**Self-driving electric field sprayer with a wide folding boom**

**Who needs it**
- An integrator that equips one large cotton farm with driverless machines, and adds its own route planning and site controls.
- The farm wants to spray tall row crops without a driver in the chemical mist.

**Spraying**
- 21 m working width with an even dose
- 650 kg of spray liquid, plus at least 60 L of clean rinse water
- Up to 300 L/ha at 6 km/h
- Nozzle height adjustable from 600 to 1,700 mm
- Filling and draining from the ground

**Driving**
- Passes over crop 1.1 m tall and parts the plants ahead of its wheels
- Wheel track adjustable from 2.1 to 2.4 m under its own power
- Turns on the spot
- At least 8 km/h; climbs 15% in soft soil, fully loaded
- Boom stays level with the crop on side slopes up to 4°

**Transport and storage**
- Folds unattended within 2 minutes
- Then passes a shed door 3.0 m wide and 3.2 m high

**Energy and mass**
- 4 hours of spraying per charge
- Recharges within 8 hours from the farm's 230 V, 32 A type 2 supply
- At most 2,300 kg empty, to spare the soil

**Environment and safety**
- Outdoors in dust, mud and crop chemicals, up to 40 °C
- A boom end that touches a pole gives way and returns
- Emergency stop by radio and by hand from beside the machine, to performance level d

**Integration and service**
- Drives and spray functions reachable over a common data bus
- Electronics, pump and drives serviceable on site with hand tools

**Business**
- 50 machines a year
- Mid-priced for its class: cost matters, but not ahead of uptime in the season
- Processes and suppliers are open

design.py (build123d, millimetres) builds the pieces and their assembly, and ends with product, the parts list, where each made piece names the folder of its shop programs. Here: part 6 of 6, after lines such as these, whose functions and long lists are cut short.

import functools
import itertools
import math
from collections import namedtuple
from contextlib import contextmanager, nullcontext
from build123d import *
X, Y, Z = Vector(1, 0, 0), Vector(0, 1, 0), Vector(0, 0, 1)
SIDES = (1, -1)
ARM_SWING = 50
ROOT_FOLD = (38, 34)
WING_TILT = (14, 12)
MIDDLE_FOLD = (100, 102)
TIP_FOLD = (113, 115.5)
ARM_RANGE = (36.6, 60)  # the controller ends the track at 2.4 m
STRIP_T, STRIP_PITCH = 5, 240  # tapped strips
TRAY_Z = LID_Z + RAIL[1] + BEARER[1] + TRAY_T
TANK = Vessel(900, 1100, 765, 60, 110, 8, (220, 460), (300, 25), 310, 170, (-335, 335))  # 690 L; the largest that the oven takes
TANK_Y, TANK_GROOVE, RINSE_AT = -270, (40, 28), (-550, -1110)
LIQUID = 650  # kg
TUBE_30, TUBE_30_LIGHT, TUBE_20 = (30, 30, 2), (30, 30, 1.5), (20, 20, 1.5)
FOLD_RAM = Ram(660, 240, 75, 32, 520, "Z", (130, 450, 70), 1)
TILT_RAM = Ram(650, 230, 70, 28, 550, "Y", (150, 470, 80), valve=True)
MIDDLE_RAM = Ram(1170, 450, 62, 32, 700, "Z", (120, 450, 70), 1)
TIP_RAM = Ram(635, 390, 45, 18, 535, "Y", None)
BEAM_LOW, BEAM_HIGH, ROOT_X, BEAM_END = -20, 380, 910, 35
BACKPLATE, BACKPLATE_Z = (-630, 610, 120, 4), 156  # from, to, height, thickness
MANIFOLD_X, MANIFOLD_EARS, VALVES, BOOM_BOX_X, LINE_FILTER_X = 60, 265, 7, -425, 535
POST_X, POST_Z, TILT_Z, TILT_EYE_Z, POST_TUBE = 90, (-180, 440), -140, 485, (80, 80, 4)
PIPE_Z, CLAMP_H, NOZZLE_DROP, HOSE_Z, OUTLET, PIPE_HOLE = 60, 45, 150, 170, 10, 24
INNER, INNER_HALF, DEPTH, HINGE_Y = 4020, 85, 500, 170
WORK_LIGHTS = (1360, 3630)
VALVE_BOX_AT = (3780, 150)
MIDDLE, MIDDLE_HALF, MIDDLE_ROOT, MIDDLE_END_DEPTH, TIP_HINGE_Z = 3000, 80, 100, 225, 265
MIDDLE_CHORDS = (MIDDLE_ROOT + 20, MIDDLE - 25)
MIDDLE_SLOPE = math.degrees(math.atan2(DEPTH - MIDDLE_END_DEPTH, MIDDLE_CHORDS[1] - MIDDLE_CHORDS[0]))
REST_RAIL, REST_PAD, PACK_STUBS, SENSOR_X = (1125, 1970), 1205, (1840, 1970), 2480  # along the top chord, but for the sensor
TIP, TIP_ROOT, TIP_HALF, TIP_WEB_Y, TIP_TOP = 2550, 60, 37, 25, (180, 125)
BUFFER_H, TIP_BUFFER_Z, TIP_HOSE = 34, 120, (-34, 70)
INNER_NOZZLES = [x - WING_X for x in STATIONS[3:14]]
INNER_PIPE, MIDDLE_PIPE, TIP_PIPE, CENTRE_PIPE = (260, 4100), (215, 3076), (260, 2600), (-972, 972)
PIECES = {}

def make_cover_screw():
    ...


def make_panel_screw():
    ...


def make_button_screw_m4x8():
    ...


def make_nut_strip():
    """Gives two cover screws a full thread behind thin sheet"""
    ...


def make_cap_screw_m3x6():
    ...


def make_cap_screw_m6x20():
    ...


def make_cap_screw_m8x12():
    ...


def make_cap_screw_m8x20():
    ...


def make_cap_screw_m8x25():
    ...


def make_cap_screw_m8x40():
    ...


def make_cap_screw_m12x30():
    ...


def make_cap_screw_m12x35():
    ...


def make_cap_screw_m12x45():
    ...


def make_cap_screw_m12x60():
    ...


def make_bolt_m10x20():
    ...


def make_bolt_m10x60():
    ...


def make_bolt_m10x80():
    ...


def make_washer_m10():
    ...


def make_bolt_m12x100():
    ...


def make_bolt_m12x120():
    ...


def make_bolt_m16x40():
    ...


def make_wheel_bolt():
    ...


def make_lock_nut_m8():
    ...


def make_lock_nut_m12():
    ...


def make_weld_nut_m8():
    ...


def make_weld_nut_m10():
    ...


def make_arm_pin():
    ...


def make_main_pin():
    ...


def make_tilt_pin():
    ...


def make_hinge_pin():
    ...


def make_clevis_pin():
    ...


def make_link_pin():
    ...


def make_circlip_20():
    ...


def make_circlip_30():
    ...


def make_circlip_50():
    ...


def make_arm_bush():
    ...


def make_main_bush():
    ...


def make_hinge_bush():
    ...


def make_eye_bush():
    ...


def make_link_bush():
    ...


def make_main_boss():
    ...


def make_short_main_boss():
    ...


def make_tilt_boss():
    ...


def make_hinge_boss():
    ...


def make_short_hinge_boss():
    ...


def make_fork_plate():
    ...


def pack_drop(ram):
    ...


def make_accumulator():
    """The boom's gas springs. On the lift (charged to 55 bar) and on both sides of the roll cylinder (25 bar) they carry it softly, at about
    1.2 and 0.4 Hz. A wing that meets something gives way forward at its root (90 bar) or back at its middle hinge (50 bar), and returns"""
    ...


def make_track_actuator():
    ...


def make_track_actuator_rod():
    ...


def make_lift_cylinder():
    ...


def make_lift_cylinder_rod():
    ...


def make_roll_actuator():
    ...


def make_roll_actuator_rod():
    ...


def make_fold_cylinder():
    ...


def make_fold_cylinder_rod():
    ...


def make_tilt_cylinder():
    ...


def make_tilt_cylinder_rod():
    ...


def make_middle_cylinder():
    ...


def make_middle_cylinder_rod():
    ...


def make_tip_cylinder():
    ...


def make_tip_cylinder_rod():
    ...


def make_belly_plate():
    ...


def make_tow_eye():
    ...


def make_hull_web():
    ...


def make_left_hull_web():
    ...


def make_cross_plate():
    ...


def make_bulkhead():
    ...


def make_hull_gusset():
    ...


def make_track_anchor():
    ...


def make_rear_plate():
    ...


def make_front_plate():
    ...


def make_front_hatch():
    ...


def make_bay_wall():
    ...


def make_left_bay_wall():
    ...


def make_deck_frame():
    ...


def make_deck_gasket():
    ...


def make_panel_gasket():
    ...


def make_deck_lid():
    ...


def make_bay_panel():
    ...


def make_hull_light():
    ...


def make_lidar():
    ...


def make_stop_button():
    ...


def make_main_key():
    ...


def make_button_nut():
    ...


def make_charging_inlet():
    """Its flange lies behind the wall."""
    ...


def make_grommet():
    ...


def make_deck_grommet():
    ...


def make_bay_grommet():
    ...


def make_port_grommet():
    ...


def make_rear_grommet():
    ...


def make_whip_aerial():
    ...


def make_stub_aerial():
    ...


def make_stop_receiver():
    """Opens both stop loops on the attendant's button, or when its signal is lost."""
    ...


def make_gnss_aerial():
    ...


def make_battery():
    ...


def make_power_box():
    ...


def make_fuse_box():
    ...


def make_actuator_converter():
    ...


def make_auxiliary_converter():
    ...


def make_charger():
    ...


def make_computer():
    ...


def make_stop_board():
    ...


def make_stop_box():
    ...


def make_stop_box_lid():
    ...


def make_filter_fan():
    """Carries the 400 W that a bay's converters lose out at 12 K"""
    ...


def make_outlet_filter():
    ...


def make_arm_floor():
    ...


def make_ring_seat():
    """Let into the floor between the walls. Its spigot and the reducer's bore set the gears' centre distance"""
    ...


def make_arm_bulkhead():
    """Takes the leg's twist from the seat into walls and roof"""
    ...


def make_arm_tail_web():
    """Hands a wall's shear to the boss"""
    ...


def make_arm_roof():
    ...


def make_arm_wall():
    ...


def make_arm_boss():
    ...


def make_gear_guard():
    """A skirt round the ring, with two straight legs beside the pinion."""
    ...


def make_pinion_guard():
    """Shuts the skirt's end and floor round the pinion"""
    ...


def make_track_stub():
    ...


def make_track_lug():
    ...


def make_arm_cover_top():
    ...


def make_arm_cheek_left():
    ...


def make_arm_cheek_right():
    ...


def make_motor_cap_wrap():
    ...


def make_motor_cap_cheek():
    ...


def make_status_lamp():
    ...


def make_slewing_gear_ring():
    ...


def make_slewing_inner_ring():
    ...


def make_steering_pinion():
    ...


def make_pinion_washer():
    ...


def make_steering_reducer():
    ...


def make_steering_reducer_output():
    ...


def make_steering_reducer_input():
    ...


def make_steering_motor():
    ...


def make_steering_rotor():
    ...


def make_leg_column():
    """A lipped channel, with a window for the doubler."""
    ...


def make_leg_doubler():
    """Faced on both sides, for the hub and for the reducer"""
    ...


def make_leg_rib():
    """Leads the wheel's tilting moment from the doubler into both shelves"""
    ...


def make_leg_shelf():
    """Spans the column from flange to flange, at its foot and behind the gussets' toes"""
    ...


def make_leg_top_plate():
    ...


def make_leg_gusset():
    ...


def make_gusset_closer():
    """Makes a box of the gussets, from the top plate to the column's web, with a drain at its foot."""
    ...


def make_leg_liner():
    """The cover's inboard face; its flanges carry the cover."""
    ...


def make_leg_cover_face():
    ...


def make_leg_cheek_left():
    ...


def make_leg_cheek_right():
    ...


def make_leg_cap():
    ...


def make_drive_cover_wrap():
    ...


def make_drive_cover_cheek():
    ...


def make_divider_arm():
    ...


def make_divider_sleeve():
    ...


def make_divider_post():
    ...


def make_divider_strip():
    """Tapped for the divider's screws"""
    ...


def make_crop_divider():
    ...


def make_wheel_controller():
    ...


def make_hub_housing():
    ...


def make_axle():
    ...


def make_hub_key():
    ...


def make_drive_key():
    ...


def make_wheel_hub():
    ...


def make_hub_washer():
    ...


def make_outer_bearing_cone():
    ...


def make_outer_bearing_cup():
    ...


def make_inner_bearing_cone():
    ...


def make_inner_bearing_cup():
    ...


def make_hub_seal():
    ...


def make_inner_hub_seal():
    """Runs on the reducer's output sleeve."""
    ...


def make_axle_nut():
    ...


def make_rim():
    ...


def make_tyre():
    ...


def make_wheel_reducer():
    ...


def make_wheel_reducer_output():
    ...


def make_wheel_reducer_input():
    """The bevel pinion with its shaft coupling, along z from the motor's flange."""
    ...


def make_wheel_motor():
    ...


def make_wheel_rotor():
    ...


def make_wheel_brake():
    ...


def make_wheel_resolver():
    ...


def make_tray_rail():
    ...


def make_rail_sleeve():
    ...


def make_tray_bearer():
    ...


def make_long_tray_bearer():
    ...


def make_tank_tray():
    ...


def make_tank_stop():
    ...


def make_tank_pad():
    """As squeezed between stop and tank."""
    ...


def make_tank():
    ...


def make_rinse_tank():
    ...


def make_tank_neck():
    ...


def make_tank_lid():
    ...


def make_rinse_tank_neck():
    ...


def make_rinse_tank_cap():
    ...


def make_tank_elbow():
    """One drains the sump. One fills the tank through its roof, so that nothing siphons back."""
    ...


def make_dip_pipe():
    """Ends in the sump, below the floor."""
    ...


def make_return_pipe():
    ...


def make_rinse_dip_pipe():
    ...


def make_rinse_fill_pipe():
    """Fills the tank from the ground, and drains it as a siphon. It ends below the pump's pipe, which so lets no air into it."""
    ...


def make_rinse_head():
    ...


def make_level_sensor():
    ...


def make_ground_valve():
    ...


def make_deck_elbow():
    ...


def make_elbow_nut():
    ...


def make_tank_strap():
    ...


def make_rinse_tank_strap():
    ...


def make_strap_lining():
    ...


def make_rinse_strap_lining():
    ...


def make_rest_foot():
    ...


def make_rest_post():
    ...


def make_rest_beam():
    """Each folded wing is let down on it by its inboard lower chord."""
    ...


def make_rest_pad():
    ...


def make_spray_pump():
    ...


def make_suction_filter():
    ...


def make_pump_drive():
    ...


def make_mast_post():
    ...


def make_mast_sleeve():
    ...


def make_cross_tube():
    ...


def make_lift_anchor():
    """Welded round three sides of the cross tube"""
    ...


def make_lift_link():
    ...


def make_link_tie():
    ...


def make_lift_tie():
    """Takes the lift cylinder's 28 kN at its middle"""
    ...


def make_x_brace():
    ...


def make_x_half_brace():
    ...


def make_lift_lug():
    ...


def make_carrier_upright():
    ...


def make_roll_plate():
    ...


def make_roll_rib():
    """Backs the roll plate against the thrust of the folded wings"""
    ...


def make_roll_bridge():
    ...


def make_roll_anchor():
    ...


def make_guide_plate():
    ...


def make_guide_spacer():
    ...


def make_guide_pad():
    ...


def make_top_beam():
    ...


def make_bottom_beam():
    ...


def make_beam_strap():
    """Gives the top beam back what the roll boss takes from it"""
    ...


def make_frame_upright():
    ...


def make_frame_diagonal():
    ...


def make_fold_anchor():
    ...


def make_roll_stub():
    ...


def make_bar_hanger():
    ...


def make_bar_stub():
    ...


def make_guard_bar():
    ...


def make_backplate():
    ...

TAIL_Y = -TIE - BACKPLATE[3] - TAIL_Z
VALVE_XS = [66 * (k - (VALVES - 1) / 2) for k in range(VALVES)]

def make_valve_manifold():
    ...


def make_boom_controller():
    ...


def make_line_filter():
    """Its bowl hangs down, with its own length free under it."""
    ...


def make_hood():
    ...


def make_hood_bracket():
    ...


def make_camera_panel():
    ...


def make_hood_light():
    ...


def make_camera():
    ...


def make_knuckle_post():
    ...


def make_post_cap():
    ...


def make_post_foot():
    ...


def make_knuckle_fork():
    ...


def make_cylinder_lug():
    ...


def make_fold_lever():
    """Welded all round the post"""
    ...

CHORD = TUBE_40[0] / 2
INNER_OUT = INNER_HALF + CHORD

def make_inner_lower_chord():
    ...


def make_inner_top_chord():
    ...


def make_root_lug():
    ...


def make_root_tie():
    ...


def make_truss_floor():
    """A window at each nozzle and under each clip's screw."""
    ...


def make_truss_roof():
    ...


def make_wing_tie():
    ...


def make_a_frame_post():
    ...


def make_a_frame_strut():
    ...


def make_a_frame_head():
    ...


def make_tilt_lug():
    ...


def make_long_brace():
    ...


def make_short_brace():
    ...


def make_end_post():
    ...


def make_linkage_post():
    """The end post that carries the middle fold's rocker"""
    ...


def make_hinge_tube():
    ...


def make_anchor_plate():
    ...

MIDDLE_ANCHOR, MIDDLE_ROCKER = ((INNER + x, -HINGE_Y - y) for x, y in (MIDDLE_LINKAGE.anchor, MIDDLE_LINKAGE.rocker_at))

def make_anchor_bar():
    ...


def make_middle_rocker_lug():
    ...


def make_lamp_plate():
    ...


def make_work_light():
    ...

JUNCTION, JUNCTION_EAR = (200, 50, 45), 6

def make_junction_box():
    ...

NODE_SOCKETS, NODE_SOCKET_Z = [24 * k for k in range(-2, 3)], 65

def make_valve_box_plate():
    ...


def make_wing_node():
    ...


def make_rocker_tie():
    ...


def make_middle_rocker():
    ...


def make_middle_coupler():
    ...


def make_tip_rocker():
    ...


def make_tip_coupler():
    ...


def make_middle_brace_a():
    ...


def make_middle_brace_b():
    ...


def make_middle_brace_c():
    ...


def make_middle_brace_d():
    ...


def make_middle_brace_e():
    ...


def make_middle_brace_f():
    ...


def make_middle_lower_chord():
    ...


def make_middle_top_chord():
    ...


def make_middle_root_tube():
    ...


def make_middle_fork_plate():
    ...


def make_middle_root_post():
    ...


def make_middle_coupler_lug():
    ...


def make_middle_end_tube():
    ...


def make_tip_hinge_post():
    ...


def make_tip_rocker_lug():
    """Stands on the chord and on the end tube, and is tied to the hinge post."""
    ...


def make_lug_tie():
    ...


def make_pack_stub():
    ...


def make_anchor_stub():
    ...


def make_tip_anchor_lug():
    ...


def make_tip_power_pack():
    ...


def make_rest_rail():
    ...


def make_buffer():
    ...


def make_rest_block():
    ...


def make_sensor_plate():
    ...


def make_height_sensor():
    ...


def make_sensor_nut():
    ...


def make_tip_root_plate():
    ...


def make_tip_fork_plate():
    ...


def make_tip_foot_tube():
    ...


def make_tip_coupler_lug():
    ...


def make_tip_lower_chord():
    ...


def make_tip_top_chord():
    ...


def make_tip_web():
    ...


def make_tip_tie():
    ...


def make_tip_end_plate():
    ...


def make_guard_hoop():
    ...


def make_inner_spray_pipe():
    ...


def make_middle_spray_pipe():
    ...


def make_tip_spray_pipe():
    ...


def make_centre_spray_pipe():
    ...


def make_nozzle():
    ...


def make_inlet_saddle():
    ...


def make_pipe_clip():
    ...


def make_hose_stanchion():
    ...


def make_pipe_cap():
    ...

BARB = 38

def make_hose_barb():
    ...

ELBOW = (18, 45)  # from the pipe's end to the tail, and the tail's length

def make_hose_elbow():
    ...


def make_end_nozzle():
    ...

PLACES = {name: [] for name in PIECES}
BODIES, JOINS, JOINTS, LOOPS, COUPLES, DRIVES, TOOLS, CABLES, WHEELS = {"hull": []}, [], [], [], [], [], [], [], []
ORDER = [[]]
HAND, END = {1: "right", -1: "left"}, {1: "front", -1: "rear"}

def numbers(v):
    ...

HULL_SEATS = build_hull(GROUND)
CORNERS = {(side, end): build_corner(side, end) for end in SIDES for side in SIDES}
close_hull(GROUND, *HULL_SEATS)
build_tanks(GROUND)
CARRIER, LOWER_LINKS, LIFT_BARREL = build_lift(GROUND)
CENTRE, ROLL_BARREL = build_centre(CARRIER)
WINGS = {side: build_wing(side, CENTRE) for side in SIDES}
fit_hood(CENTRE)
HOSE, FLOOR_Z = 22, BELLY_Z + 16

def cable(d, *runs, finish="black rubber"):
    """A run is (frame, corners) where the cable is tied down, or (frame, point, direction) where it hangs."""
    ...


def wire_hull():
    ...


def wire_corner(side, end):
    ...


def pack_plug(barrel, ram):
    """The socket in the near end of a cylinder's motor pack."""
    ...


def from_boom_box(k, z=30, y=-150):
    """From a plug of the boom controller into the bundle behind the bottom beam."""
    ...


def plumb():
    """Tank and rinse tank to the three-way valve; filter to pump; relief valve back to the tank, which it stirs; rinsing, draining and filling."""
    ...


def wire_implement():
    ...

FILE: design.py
def wire_wing(side):
    root, knuckle, inner, middle, tip, (fold, tilt, swing, flip) = WINGS[side]
    slope = middle.moved((MIDDLE_CHORDS[0], 0, DEPTH), Y, MIDDLE_SLOPE)
    fold_plug, tilt_plug, harness_plug = (6, 5, 4) if side > 0 else (3, 0, 1)
    hose_z, lead_z, end = HOSE_Z - 2, HOSE_Z + 15, ROOT_X - 150
    cable(8, (CENTRE, from_boom_box(fold_plug, 48, -165) + [(side * 170, -165, 48), (side * 170, -165, 300)]), pack_plug(fold, FOLD_RAM))

    def from_valve(k):
        x, y, z = side * MANIFOLD_X + VALVE_XS[-1 - k], TAIL_Y - 10 - 24 * k, -25
        return root, [(x, TAIL_Y, BACKPLATE_Z - 55), (x, y, z), (ROOT_X - 25 - 50 * k, y, z)]

    def round_post(k):
        return knuckle, (POST_X, -85 - 14 * k, -5 + 18 * k), (1, 0.15, 0.1 * k - 0.3)

    # The three spray hoses
    cable(HOSE, from_valve(0), round_post(0), (inner, (INNER_PIPE[0] - BARB, 0, PIPE_Z), X))
    cable(
        HOSE,
        from_valve(1),
        round_post(1),
        (inner, [(400, -13, hose_z), (INNER - 470, -13, hose_z)]),
        (inner, (INNER - 200, -42, 20), (0.45, 0, -1)),
        (middle, (30, -190, -255), (1, 0.8, -0.1)),
        (middle, (MIDDLE_PIPE[0] - ELBOW[0], 0, PIPE_Z - ELBOW[1]), Z),
    )
    y, z = TIP_HOSE
    cable(
        HOSE,
        from_valve(2),
        round_post(2),
        (inner, [(400, 13, hose_z), (INNER - 500, 13, hose_z)]),
        (inner, (INNER - 230, 42, 20), (0.45, 0, -1)),
        (middle, (20, -170, -345), (1, 0.8, -0.1)),
        (middle, (310, 40, -20), (0.4, 0, 1)),
        (middle, [(480, 0, hose_z), (MIDDLE - 370, 0, hose_z)]),
        (middle, (MIDDLE - 60, y, 78), (1, 0, -0.1)),
        (middle, (MIDDLE + 215, y, 260), (0.15, 0, 1)),
        (tip, (TIP_ROOT, y, z), X),
        (tip, (TIP_PIPE[0] - BARB, 0, PIPE_Z), X),
    )

    # The harness, and the leads from the wing's node
    def from_node(k, y):
        x, z = VALVE_BOX_AT[0] + NODE_SOCKETS[k], VALVE_BOX_AT[1] + NODE_SOCKET_Z
        return [(x, -INNER_OUT, z), (x, y, z)]

    cable(
        14,
        (CENTRE, from_boom_box(harness_plug, 30, -170) + [(side * (end - 60), -170, 30)]),
        (knuckle, (POST_X - 10, -110, 100), (0.5, 0.2, 1)),
        (knuckle, (POST_X + 110, -50, 190), (1, 0.4, 0)),
        (inner, (280, 0, lead_z + 50), (0.6, 0, -1)),
        (inner, [(400, 0, lead_z), (INNER - 480, 0, lead_z), *from_node(0, 0)[::-1]]),
    )
    start, _, d = TILT_RAM.pack
    cable(8, (CENTRE, from_boom_box(tilt_plug, 48, -130) + [(side * end, -130, 48)]), round_post(4), (inner, (380, -25, lead_z + 10), X), (tilt, (start + 230, 0, pack_drop(TILT_RAM) - 0.4 * d), Z))
    (near, far), lamp, box = WORK_LIGHTS, DEPTH + CHORD + 4, DEPTH - CHORD - STRIP_T - JUNCTION[2]
    corners = from_node(1, -25)
    cable(8, (inner, [*corners, (INNER - 480, -25, lead_z + 5), (near + 300, -25, lead_z + 5)]), (inner, (near + 20, -INNER_HALF, box), Z))
    cable(6, (inner, [(near - 50, -INNER_HALF, box), (near - 50, -INNER_HALF, box - 50), (near, 0, box - 50), (near, 0, lamp)]))
    corners = from_node(2, 0)
    cable(6, (inner, [*corners, (corners[1][0], 0, 460), (far, 0, 460), (far, 0, lamp)]))
    corners = from_node(3, -45)
    cable(8, (inner, [*corners, (MIDDLE_ANCHOR[0] + 20, *corners[1][1:]), (MIDDLE_ANCHOR[0] + 20, -130, corners[1][2])]), pack_plug(swing, MIDDLE_RAM))
    corners, pack = from_node(4, 30), Vector(sum(PACK_STUBS) / 2, -MIDDLE_HALF, -TUBE_30[0] / 2 - 58)
    cable(
        10,
        (inner, [*corners, (corners[1][0], 42, 0)]),
        (middle, (25, -180, -305), (1, 0.8, -0.1)),
        (middle, (360, -42, -20), (0.25, 0, 1)),
        (middle, [(490, -18, hose_z), (1450, -18, hose_z)]),
        (slope, pack - X * 150, X),
    )
    for k, x in enumerate((100, TIP_RAM.length - 30)):
        cable(10, (slope, pack + Vector(160, 0, 14 - 28 * k), X), (flip, (x, 0, -TIP_RAM.barrel / 2), Z))
    cable(5, (slope, pack + Vector(160, 24, -14), X), (middle, [(SENSOR_X - 80, 0, 130), (SENSOR_X, 38, 130), (SENSOR_X, 38, TUBE_30[0] / 2 + 34)]))
    cable(
        8,
        (slope, pack + Vector(160, 26, 0), X),
        (middle, [(SENSOR_X, 0, lead_z), (MIDDLE - 370, 0, lead_z)]),
        (middle, (MIDDLE - 60, y, 98), (1, 0, -0.1)),
        (middle, (MIDDLE + 30, y, 98), (1, 0, 0.1)),
        (middle, (MIDDLE + 175, y, 260), (0.15, 0, 1)),
        (tip, [(TIP_ROOT, y, z + 24), (TIP - 160, y, z + 24), (TIP - 90, -62, z + 24), (TIP + 80, -62, PIPE_Z), (TIP + 80, -14, PIPE_Z)]),
    )


wire_hull()
for corner in CORNERS:
    wire_corner(*corner)
plumb()
wire_implement()
for wing in WINGS:
    wire_wing(wing)




def opened(joint, angles):
    return {f"{HAND[side]} {joint}": -angle for side, angle in zip(SIDES, angles)}


TRACK_OUT = ARM_SWING - ARM_RANGE[0]
WIDENED = {f"{END[end]} {HAND[side]} track": -TRACK_OUT for side, end in CORNERS}
STRAIGHT = {f"{END[end]} {HAND[side]} steering": side * end * TRACK_OUT for side, end in CORNERS}
CRABBING = {joint: angle + 45 for joint, angle in STRAIGHT.items()}
SPRAY_LINE = WINGS[1][2].moved((0, 0, PIPE_Z))  # on the right inner wing


def placed(name, piece):
    return [place * piece for place in PLACES[name]]


if __name__ == "__main__":
    assembly = Compound(children=[
        *placed("Cover screw", make_cover_screw()),  # Cover screw
        *placed("Panel screw", make_panel_screw()),  # Panel screw
        *placed("Button screw M4x8", make_button_screw_m4x8()),  # Button screw M4x8
        *placed("Nut strip", make_nut_strip()),  # Nut strip
        *placed("Cap screw M3x6", make_cap_screw_m3x6()),  # Cap screw M3x6
        *placed("Cap screw M6x20", make_cap_screw_m6x20()),  # Cap screw M6x20
        *placed("Cap screw M8x12", make_cap_screw_m8x12()),  # Cap screw M8x12
        *placed("Cap screw M8x20", make_cap_screw_m8x20()),  # Cap screw M8x20
        *placed("Cap screw M8x25", make_cap_screw_m8x25()),  # Cap screw M8x25
        *placed("Cap screw M8x40", make_cap_screw_m8x40()),  # Cap screw M8x40
        *placed("Cap screw M12x30", make_cap_screw_m12x30()),  # Cap screw M12x30
        *placed("Cap screw M12x35", make_cap_screw_m12x35()),  # Cap screw M12x35
        *placed("Cap screw M12x45", make_cap_screw_m12x45()),  # Cap screw M12x45
        *placed("Cap screw M12x60", make_cap_screw_m12x60()),  # Cap screw M12x60
        *placed("Bolt M10x20", make_bolt_m10x20()),  # Bolt M10x20
        *placed("Bolt M10x60", make_bolt_m10x60()),  # Bolt M10x60
        *placed("Bolt M10x80", make_bolt_m10x80()),  # Bolt M10x80
        *placed("Washer M10", make_washer_m10()),  # Washer M10
        *placed("Bolt M12x100", make_bolt_m12x100()),  # Bolt M12x100
        *placed("Bolt M12x120", make_bolt_m12x120()),  # Bolt M12x120
        *placed("Bolt M16x40", make_bolt_m16x40()),  # Bolt M16x40
        *placed("Wheel bolt", make_wheel_bolt()),  # Wheel bolt
        *placed("Lock nut M8", make_lock_nut_m8()),  # Lock nut M8
        *placed("Lock nut M12", make_lock_nut_m12()),  # Lock nut M12
        *placed("Weld nut M8", make_weld_nut_m8()),  # Weld nut M8
        *placed("Weld nut M10", make_weld_nut_m10()),  # Weld nut M10
        *placed("Arm pin", make_arm_pin()),  # Arm pin
        *placed("Main pin", make_main_pin()),  # Main pin
        *placed("Tilt pin", make_tilt_pin()),  # Tilt pin
        *placed("Hinge pin", make_hinge_pin()),  # Hinge pin
        *placed("Clevis pin", make_clevis_pin()),  # Clevis pin
        *placed("Link pin", make_link_pin()),  # Link pin
        *placed("Circlip 20", make_circlip_20()),  # Circlip 20
        *placed("Circlip 30", make_circlip_30()),  # Circlip 30
        *placed("Circlip 50", make_circlip_50()),  # Circlip 50
        *placed("Arm bush", make_arm_bush()),  # Arm bush
        *placed("Main bush", make_main_bush()),  # Main bush
        *placed("Hinge bush", make_hinge_bush()),  # Hinge bush
        *placed("Eye bush", make_eye_bush()),  # Eye bush
        *placed("Link bush", make_link_bush()),  # Link bush
        *placed("Main boss", make_main_boss()),  # Main boss
        *placed("Short main boss", make_short_main_boss()),  # Short main boss
        *placed("Tilt boss", make_tilt_boss()),  # Tilt boss
        *placed("Hinge boss", make_hinge_boss()),  # Hinge boss
        *placed("Short hinge boss", make_short_hinge_boss()),  # Short hinge boss
        *placed("Fork plate", make_fork_plate()),  # Fork plate
        *placed("Accumulator", make_accumulator()),  # Accumulator
        *placed("Track actuator", make_track_actuator()),  # Track actuator
        *placed("Track actuator rod", make_track_actuator_rod()),  # Track actuator rod
        *placed("Lift cylinder", make_lift_cylinder()),  # Lift cylinder
        *placed("Lift cylinder rod", make_lift_cylinder_rod()),  # Lift cylinder rod
        *placed("Roll actuator", make_roll_actuator()),  # Roll actuator
        *placed("Roll actuator rod", make_roll_actuator_rod()),  # Roll actuator rod
        *placed("Fold cylinder", make_fold_cylinder()),  # Fold cylinder
        *placed("Fold cylinder rod", make_fold_cylinder_rod()),  # Fold cylinder rod
        *placed("Tilt cylinder", make_tilt_cylinder()),  # Tilt cylinder
        *placed("Tilt cylinder rod", make_tilt_cylinder_rod()),  # Tilt cylinder rod
        *placed("Middle cylinder", make_middle_cylinder()),  # Middle cylinder
        *placed("Middle cylinder rod", make_middle_cylinder_rod()),  # Middle cylinder rod
        *placed("Tip cylinder", make_tip_cylinder()),  # Tip cylinder
        *placed("Tip cylinder rod", make_tip_cylinder_rod()),  # Tip cylinder rod
        *placed("Belly plate", make_belly_plate()),  # Belly plate
        *placed("Tow eye", make_tow_eye()),  # Tow eye
        *placed("Hull web", make_hull_web()),  # Hull web
        *placed("Left hull web", make_left_hull_web()),  # Left hull web
        *placed("Cross plate", make_cross_plate()),  # Cross plate
        *placed("Bulkhead", make_bulkhead()),  # Bulkhead
        *placed("Hull gusset", make_hull_gusset()),  # Hull gusset
        *placed("Track anchor", make_track_anchor()),  # Track anchor
        *placed("Rear plate", make_rear_plate()),  # Rear plate
        *placed("Front plate", make_front_plate()),  # Front plate
        *placed("Front hatch", make_front_hatch()),  # Front hatch
        *placed("Bay wall", make_bay_wall()),  # Bay wall
        *placed("Left bay wall", make_left_bay_wall()),  # Left bay wall
        *placed("Deck frame", make_deck_frame()),  # Deck frame
        *placed("Deck gasket", make_deck_gasket()),  # Deck gasket
        *placed("Panel gasket", make_panel_gasket()),  # Panel gasket
        *placed("Deck lid", make_deck_lid()),  # Deck lid
        *placed("Bay panel", make_bay_panel()),  # Bay panel
        *placed("Hull light", make_hull_light()),  # Hull light
        *placed("Lidar", make_lidar()),  # Lidar
        *placed("Stop button", make_stop_button()),  # Stop button
        *placed("Main key", make_main_key()),  # Main key
        *placed("Button nut", make_button_nut()),  # Button nut
        *placed("Charging inlet", make_charging_inlet()),  # Charging inlet
        *placed("Grommet", make_grommet()),  # Grommet
        *placed("Deck grommet", make_deck_grommet()),  # Deck grommet
        *placed("Bay grommet", make_bay_grommet()),  # Bay grommet
        *placed("Port grommet", make_port_grommet()),  # Port grommet
        *placed("Rear grommet", make_rear_grommet()),  # Rear grommet
        *placed("Whip aerial", make_whip_aerial()),  # Whip aerial
        *placed("Stub aerial", make_stub_aerial()),  # Stub aerial
        *placed("Stop receiver", make_stop_receiver()),  # Stop receiver
        *placed("GNSS aerial", make_gnss_aerial()),  # GNSS aerial
        *placed("Battery", make_battery()),  # Battery
        *placed("Power box", make_power_box()),  # Power box
        *placed("Fuse box", make_fuse_box()),  # Fuse box
        *placed("Actuator converter", make_actuator_converter()),  # Actuator converter
        *placed("Auxiliary converter", make_auxiliary_converter()),  # Auxiliary converter
        *placed("Charger", make_charger()),  # Charger
        *placed("Computer", make_computer()),  # Computer
        *placed("Stop board", make_stop_board()),  # Stop board
        *placed("Stop box", make_stop_box()),  # Stop box
        *placed("Stop box lid", make_stop_box_lid()),  # Stop box lid
        *placed("Filter fan", make_filter_fan()),  # Filter fan
        *placed("Outlet filter", make_outlet_filter()),  # Outlet filter
        *placed("Arm floor", make_arm_floor()),  # Arm floor
        *placed("Ring seat", make_ring_seat()),  # Ring seat
        *placed("Arm bulkhead", make_arm_bulkhead()),  # Arm bulkhead
        *placed("Arm tail web", make_arm_tail_web()),  # Arm tail web
        *placed("Arm roof", make_arm_roof()),  # Arm roof
        *placed("Arm wall", make_arm_wall()),  # Arm wall
        *placed("Arm boss", make_arm_boss()),  # Arm boss
        *placed("Gear guard", make_gear_guard()),  # Gear guard
        *placed("Pinion guard", make_pinion_guard()),  # Pinion guard
        *placed("Track stub", make_track_stub()),  # Track stub
        *placed("Track lug", make_track_lug()),  # Track lug
        *placed("Arm cover top", make_arm_cover_top()),  # Arm cover top
        *placed("Arm cheek left", make_arm_cheek_left()),  # Arm cheek left
        *placed("Arm cheek right", make_arm_cheek_right()),  # Arm cheek right
        *placed("Motor cap wrap", make_motor_cap_wrap()),  # Motor cap wrap
        *placed("Motor cap cheek", make_motor_cap_cheek()),  # Motor cap cheek
        *placed("Status lamp", make_status_lamp()),  # Status lamp
        *placed("Slewing gear ring", make_slewing_gear_ring()),  # Slewing gear ring
        *placed("Slewing inner ring", make_slewing_inner_ring()),  # Slewing inner ring
        *placed("Steering pinion", make_steering_pinion()),  # Steering pinion
        *placed("Pinion washer", make_pinion_washer()),  # Pinion washer
        *placed("Steering reducer", make_steering_reducer()),  # Steering reducer
        *placed("Steering reducer output", make_steering_reducer_output()),  # Steering reducer output
        *placed("Steering reducer input", make_steering_reducer_input()),  # Steering reducer input
        *placed("Steering motor", make_steering_motor()),  # Steering motor
        *placed("Steering rotor", make_steering_rotor()),  # Steering rotor
        *placed("Leg column", make_leg_column()),  # Leg column
        *placed("Leg doubler", make_leg_doubler()),  # Leg doubler
        *placed("Leg rib", make_leg_rib()),  # Leg rib
        *placed("Leg shelf", make_leg_shelf()),  # Leg shelf
        *placed("Leg top plate", make_leg_top_plate()),  # Leg top plate
        *placed("Leg gusset", make_leg_gusset()),  # Leg gusset
        *placed("Gusset closer", make_gusset_closer()),  # Gusset closer
        *placed("Leg liner", make_leg_liner()),  # Leg liner
        *placed("Leg cover face", make_leg_cover_face()),  # Leg cover face
        *placed("Leg cheek left", make_leg_cheek_left()),  # Leg cheek left
        *placed("Leg cheek right", make_leg_cheek_right()),  # Leg cheek right
        *placed("Leg cap", make_leg_cap()),  # Leg cap
        *placed("Drive cover wrap", make_drive_cover_wrap()),  # Drive cover wrap
        *placed("Drive cover cheek", make_drive_cover_cheek()),  # Drive cover cheek
        *placed("Divider arm", make_divider_arm()),  # Divider arm
        *placed("Divider sleeve", make_divider_sleeve()),  # Divider sleeve
        *placed("Divider post", make_divider_post()),  # Divider post
        *placed("Divider strip", make_divider_strip()),  # Divider strip
        *placed("Crop divider", make_crop_divider()),  # Crop divider
        *placed("Wheel controller", make_wheel_controller()),  # Wheel controller
        *placed("Hub housing", make_hub_housing()),  # Hub housing
        *placed("Axle", make_axle()),  # Axle
        *placed("Hub key", make_hub_key()),  # Hub key
        *placed("Drive key", make_drive_key()),  # Drive key
        *placed("Wheel hub", make_wheel_hub()),  # Wheel hub
        *placed("Hub washer", make_hub_washer()),  # Hub washer
        *placed("Outer bearing cone", make_outer_bearing_cone()),  # Outer bearing cone
        *placed("Outer bearing cup", make_outer_bearing_cup()),  # Outer bearing cup
        *placed("Inner bearing cone", make_inner_bearing_cone()),  # Inner bearing cone
        *placed("Inner bearing cup", make_inner_bearing_cup()),  # Inner bearing cup
        *placed("Hub seal", make_hub_seal()),  # Hub seal
        *placed("Inner hub seal", make_inner_hub_seal()),  # Inner hub seal
        *placed("Axle nut", make_axle_nut()),  # Axle nut
        *placed("Rim", make_rim()),  # Rim
        *placed("Tyre", make_tyre()),  # Tyre
        *placed("Wheel reducer", make_wheel_reducer()),  # Wheel reducer
        *placed("Wheel reducer output", make_wheel_reducer_output()),  # Wheel reducer output
        *placed("Wheel reducer input", make_wheel_reducer_input()),  # Wheel reducer input
        *placed("Wheel motor", make_wheel_motor()),  # Wheel motor
        *placed("Wheel rotor", make_wheel_rotor()),  # Wheel rotor
        *placed("Wheel brake", make_wheel_brake()),  # Wheel brake
        *placed("Wheel resolver", make_wheel_resolver()),  # Wheel resolver
        *placed("Tray rail", make_tray_rail()),  # Tray rail
        *placed("Rail sleeve", make_rail_sleeve()),  # Rail sleeve
        *placed("Tray bearer", make_tray_bearer()),  # Tray bearer
        *placed("Long tray bearer", make_long_tray_bearer()),  # Long tray bearer
        *placed("Tank tray", make_tank_tray()),  # Tank tray
        *placed("Tank stop", make_tank_stop()),  # Tank stop
        *placed("Tank pad", make_tank_pad()),  # Tank pad
        *placed("Tank", make_tank()),  # Tank
        *placed("Rinse tank", make_rinse_tank()),  # Rinse tank
        *placed("Tank neck", make_tank_neck()),  # Tank neck
        *placed("Tank lid", make_tank_lid()),  # Tank lid
        *placed("Rinse tank neck", make_rinse_tank_neck()),  # Rinse tank neck
        *placed("Rinse tank cap", make_rinse_tank_cap()),  # Rinse tank cap
        *placed("Tank elbow", make_tank_elbow()),  # Tank elbow
        *placed("Dip pipe", make_dip_pipe()),  # Dip pipe
        *placed("Return pipe", make_return_pipe()),  # Return pipe
        *placed("Rinse dip pipe", make_rinse_dip_pipe()),  # Rinse dip pipe
        *placed("Rinse fill pipe", make_rinse_fill_pipe()),  # Rinse fill pipe
        *placed("Rinse head", make_rinse_head()),  # Rinse head
        *placed("Level sensor", make_level_sensor()),  # Level sensor
        *placed("Ground valve", make_ground_valve()),  # Ground valve
        *placed("Deck elbow", make_deck_elbow()),  # Deck elbow
        *placed("Elbow nut", make_elbow_nut()),  # Elbow nut
        *placed("Tank strap", make_tank_strap()),  # Tank strap
        *placed("Rinse tank strap", make_rinse_tank_strap()),  # Rinse tank strap
        *placed("Strap lining", make_strap_lining()),  # Strap lining
        *placed("Rinse strap lining", make_rinse_strap_lining()),  # Rinse strap lining
        *placed("Rest foot", make_rest_foot()),  # Rest foot
        *placed("Rest post", make_rest_post()),  # Rest post
        *placed("Rest beam", make_rest_beam()),  # Rest beam
        *placed("Rest pad", make_rest_pad()),  # Rest pad
        *placed("Spray pump", make_spray_pump()),  # Spray pump
        *placed("Suction filter", make_suction_filter()),  # Suction filter
        *placed("Pump drive", make_pump_drive()),  # Pump drive
        *placed("Mast post", make_mast_post()),  # Mast post
        *placed("Mast sleeve", make_mast_sleeve()),  # Mast sleeve
        *placed("Cross tube", make_cross_tube()),  # Cross tube
        *placed("Lift anchor", make_lift_anchor()),  # Lift anchor
        *placed("Lift link", make_lift_link()),  # Lift link
        *placed("Link tie", make_link_tie()),  # Link tie
        *placed("Lift tie", make_lift_tie()),  # Lift tie
        *placed("X brace", make_x_brace()),  # X brace
        *placed("X half brace", make_x_half_brace()),  # X half brace
        *placed("Lift lug", make_lift_lug()),  # Lift lug
        *placed("Carrier upright", make_carrier_upright()),  # Carrier upright
        *placed("Roll plate", make_roll_plate()),  # Roll plate
        *placed("Roll rib", make_roll_rib()),  # Roll rib
        *placed("Roll bridge", make_roll_bridge()),  # Roll bridge
        *placed("Roll anchor", make_roll_anchor()),  # Roll anchor
        *placed("Guide plate", make_guide_plate()),  # Guide plate
        *placed("Guide spacer", make_guide_spacer()),  # Guide spacer
        *placed("Guide pad", make_guide_pad()),  # Guide pad
        *placed("Top beam", make_top_beam()),  # Top beam
        *placed("Bottom beam", make_bottom_beam()),  # Bottom beam
        *placed("Beam strap", make_beam_strap()),  # Beam strap
        *placed("Frame upright", make_frame_upright()),  # Frame upright
        *placed("Frame diagonal", make_frame_diagonal()),  # Frame diagonal
        *placed("Fold anchor", make_fold_anchor()),  # Fold anchor
        *placed("Roll stub", make_roll_stub()),  # Roll stub
        *placed("Bar hanger", make_bar_hanger()),  # Bar hanger
        *placed("Bar stub", make_bar_stub()),  # Bar stub
        *placed("Guard bar", make_guard_bar()),  # Guard bar
        *placed("Backplate", make_backplate()),  # Backplate
        *placed("Valve manifold", make_valve_manifold()),  # Valve manifold
        *placed("Boom controller", make_boom_controller()),  # Boom controller
        *placed("Line filter", make_line_filter()),  # Line filter
        *placed("Hood", make_hood()),  # Hood
        *placed("Hood bracket", make_hood_bracket()),  # Hood bracket
        *placed("Camera panel", make_camera_panel()),  # Camera panel
        *placed("Hood light", make_hood_light()),  # Hood light
        *placed("Camera", make_camera()),  # Camera
        *placed("Knuckle post", make_knuckle_post()),  # Knuckle post
        *placed("Post cap", make_post_cap()),  # Post cap
        *placed("Post foot", make_post_foot()),  # Post foot
        *placed("Knuckle fork", make_knuckle_fork()),  # Knuckle fork
        *placed("Cylinder lug", make_cylinder_lug()),  # Cylinder lug
        *placed("Fold lever", make_fold_lever()),  # Fold lever
        *placed("Inner lower chord", make_inner_lower_chord()),  # Inner lower chord
        *placed("Inner top chord", make_inner_top_chord()),  # Inner top chord
        *placed("Root lug", make_root_lug()),  # Root lug
        *placed("Root tie", make_root_tie()),  # Root tie
        *placed("Truss floor", make_truss_floor()),  # Truss floor
        *placed("Truss roof", make_truss_roof()),  # Truss roof
        *placed("Wing tie", make_wing_tie()),  # Wing tie
        *placed("A-frame post", make_a_frame_post()),  # A-frame post
        *placed("A-frame strut", make_a_frame_strut()),  # A-frame strut
        *placed("A-frame head", make_a_frame_head()),  # A-frame head
        *placed("Tilt lug", make_tilt_lug()),  # Tilt lug
        *placed("Long brace", make_long_brace()),  # Long brace
        *placed("Short brace", make_short_brace()),  # Short brace
        *placed("End post", make_end_post()),  # End post
        *placed("Linkage post", make_linkage_post()),  # Linkage post
        *placed("Hinge tube", make_hinge_tube()),  # Hinge tube
        *placed("Anchor plate", make_anchor_plate()),  # Anchor plate
        *placed("Anchor bar", make_anchor_bar()),  # Anchor bar
        *placed("Middle rocker lug", make_middle_rocker_lug()),  # Middle rocker lug
        *placed("Lamp plate", make_lamp_plate()),  # Lamp plate
        *placed("Work light", make_work_light()),  # Work light

        *placed("Junction box", make_junction_box()),  # Junction box
        *placed("Valve box plate", make_valve_box_plate()),  # Valve box plate
        *placed("Wing node", make_wing_node()),  # Wing node
        *placed("Rocker tie", make_rocker_tie()),  # Rocker tie
        *placed("Middle rocker", make_middle_rocker()),  # Middle rocker
        *placed("Middle coupler", make_middle_coupler()),  # Middle coupler
        *placed("Tip rocker", make_tip_rocker()),  # Tip rocker
        *placed("Tip coupler", make_tip_coupler()),  # Tip coupler
        *placed("Middle brace A", make_middle_brace_a()),  # Middle brace A
        *placed("Middle brace B", make_middle_brace_b()),  # Middle brace B
        *placed("Middle brace C", make_middle_brace_c()),  # Middle brace C
        *placed("Middle brace D", make_middle_brace_d()),  # Middle brace D
        *placed("Middle brace E", make_middle_brace_e()),  # Middle brace E
        *placed("Middle brace F", make_middle_brace_f()),  # Middle brace F
        *placed("Middle lower chord", make_middle_lower_chord()),  # Middle lower chord
        *placed("Middle top chord", make_middle_top_chord()),  # Middle top chord
        *placed("Middle root tube", make_middle_root_tube()),  # Middle root tube
        *placed("Middle fork plate", make_middle_fork_plate()),  # Middle fork plate
        *placed("Middle root post", make_middle_root_post()),  # Middle root post
        *placed("Middle coupler lug", make_middle_coupler_lug()),  # Middle coupler lug
        *placed("Middle end tube", make_middle_end_tube()),  # Middle end tube
        *placed("Tip hinge post", make_tip_hinge_post()),  # Tip hinge post
        *placed("Tip rocker lug", make_tip_rocker_lug()),  # Tip rocker lug
        *placed("Lug tie", make_lug_tie()),  # Lug tie
        *placed("Pack stub", make_pack_stub()),  # Pack stub
        *placed("Anchor stub", make_anchor_stub()),  # Anchor stub
        *placed("Tip anchor lug", make_tip_anchor_lug()),  # Tip anchor lug
        *placed("Tip power pack", make_tip_power_pack()),  # Tip power pack
        *placed("Rest rail", make_rest_rail()),  # Rest rail
        *placed("Buffer", make_buffer()),  # Buffer
        *placed("Rest block", make_rest_block()),  # Rest block
        *placed("Sensor plate", make_sensor_plate()),  # Sensor plate
        *placed("Height sensor", make_height_sensor()),  # Height sensor
        *placed("Sensor nut", make_sensor_nut()),  # Sensor nut
        *placed("Tip root plate", make_tip_root_plate()),  # Tip root plate
        *placed("Tip fork plate", make_tip_fork_plate()),  # Tip fork plate
        *placed("Tip foot tube", make_tip_foot_tube()),  # Tip foot tube
        *placed("Tip coupler lug", make_tip_coupler_lug()),  # Tip coupler lug
        *placed("Tip lower chord", make_tip_lower_chord()),  # Tip lower chord
        *placed("Tip top chord", make_tip_top_chord()),  # Tip top chord
        *placed("Tip web", make_tip_web()),  # Tip web
        *placed("Tip tie", make_tip_tie()),  # Tip tie
        *placed("Tip end plate", make_tip_end_plate()),  # Tip end plate
        *placed("Guard hoop", make_guard_hoop()),  # Guard hoop
        *placed("Inner spray pipe", make_inner_spray_pipe()),  # Inner spray pipe
        *placed("Middle spray pipe", make_middle_spray_pipe()),  # Middle spray pipe
        *placed("Tip spray pipe", make_tip_spray_pipe()),  # Tip spray pipe
        *placed("Centre spray pipe", make_centre_spray_pipe()),  # Centre spray pipe
        *placed("Nozzle", make_nozzle()),  # Nozzle
        *placed("Inlet saddle", make_inlet_saddle()),  # Inlet saddle
        *placed("Pipe clip", make_pipe_clip()),  # Pipe clip
        *placed("Hose stanchion", make_hose_stanchion()),  # Hose stanchion
        *placed("Pipe cap", make_pipe_cap()),  # Pipe cap
        *placed("Hose barb", make_hose_barb()),  # Hose barb
        *placed("Hose elbow", make_hose_elbow()),  # Hose elbow
        *placed("End nozzle", make_end_nozzle()),  # End nozzle
    ])

    product = {
        "name": "Self-driving field sprayer robot with 21 m folding boom",
        "yearly": 50,

        "pieces": PIECES,
        "bodies": BODIES,
        # "weld": weld nuts are projection welded, and the tanks' fittings are welded by hot plate; no bead is drawn
        "joins": JOINS,
        # Cylinders' pivots, rockers and couplers turn only as far as their loops take them, whatever their own range
        # The controller folds the wings only with the lift at its top and the roll locked level, swings them in raised, and lets them down on
        # their rests, where tilt ends at 0. It lowers the lift only with the wings open.
        "joints": JOINTS,
        "loops": LOOPS,
        "couples": COUPLES,
        # A cylinder's ratings are those of its weaker stroke at its shortest lever, and its "brake" is its holding valves
        "drives": DRIVES,
        "tools": [*TOOLS, {"on": "Tank-1", "at": [0, TANK_Y, TRAY_Z + TANK.height / 2], "payload_kg": LIQUID}],
        "carries": [{"on": ["Tank-1"], "newtons": round(9.81 * LIQUID)}],
        "rolls": {"along": [0, 1, 0], "wheels": WHEELS},
        # Supply
        # 350 V, 120 A, 200 A for seconds: battery, through the fuses, precharge and two contactors of the power box, which the main key wakes.
        #   One 32 A cable a corner feeds the steering servo (own drive and encoder), then the wheel controller, which feeds the wheel motor
        #   and its resolver. Each 350 V cable has a bonding core, which ends on the hull's right earth stud.
        # 230 V, 32 A: charging inlet to the charger. Its earth has the hull's left stud to itself.
        # 48 V, 125 A: actuator converter, behind the contactors, to the fuse box. Its ways, each with a CAN pair in its cable: four track
        #   actuators (16 A), the lift cylinder (50 A), the pump drive (60 A; it reads the level sensor) and the boom controller (80 A).
        #   That one's bridges feed the roll, fold and tilt cylinders, and its 24 V converter the valves and hood lights. A 40 A harness runs to
        #   each wing node: its two bridges feed the middle cylinder and the tip power pack, and its converter the work lights and, through
        #   the pack's junction, the height sensor and the end nozzle's valve. Every cylinder's cable brings its encoder back.
        # Interlocks: the lift cylinder's end switch releases the boom controller's two root fold bridges. Those of both root fold cylinders,
        #   in series, release the lift's lowering. Their wires run in the cylinders' cables and in the boom controller's, and meet in the fuse box.
        # 24 V, 60 A: auxiliary converter, behind the key's relay and ahead of the contactors, to the fuse box. Its ways: computer (10 A),
        #   stop box (15 A), and, switched over CAN, six hull lights and two fans (2 A each).
        # Data: the computer has CAN to the battery, power box, charger, fuse box and stop board, 24 V and CAN to each corner (servo, status
        #   lamp, wheel controller), and powered Ethernet to the lidar and the camera.
        # Stop: two loops, one on plus and one on minus, run from the stop board through both contacts of the four buttons and of the radio
        #   receiver. Each holds one force-guided relay; their contacts in series feed the contactor coils (0.5 A) and all eight brakes (5.7 A).
        #   A corner's stop cable carries both loops to its button, and the brake release to its servo and on to its wheel brake.
        "cables": CABLES,
        # Each weldment is powder coated and has its bores finished between its last weld and its first bush, grommet or screw
        "order": ORDER[0],
        "show": [
            {"move": opened("middle fold", MIDDLE_FOLD) | opened("root fold", ROOT_FOLD), "seconds": 1.2},
            {"move": opened("tip fold", TIP_FOLD) | opened("tilt", WING_TILT), "seconds": 1.2},
            {"move": {"lift": -55, "roll": 800} | WIDENED | STRAIGHT, "seconds": 1.2},
            {"move": {"roll": 2400, "boom roll": 2}, "seconds": 1.2, "steady": True},
            {"move": {"boom roll": 0, "lift": -20} | CRABBING, "seconds": 1.2},
        ],
        "spec": {
            "grams": 2300000,
            "volts": 350,
            "watts": 8000,
            "run_hours": 4,
            "use": "vehicle, outdoor",
            "loads": [{"in": "Tank-1", "bar": 0.08}, {"in": "Rinse tank-1", "bar": 0.04}, {"in": "Inner spray pipe-1", "bar": 10}],  # the tanks are vented
            # One of the seven spray lines, from its hose to its first nozzle
            "flows": [{"of": "water", "bar": 3, "in": numbers(SPRAY_LINE.point((INNER_PIPE[0] - BARB + 3, 0, 0))), "out": numbers(SPRAY_LINE.point((INNER_NOZZLES[0], 0, 3 - NOZZLE_DROP))), "bore": 4}],
        },
    }
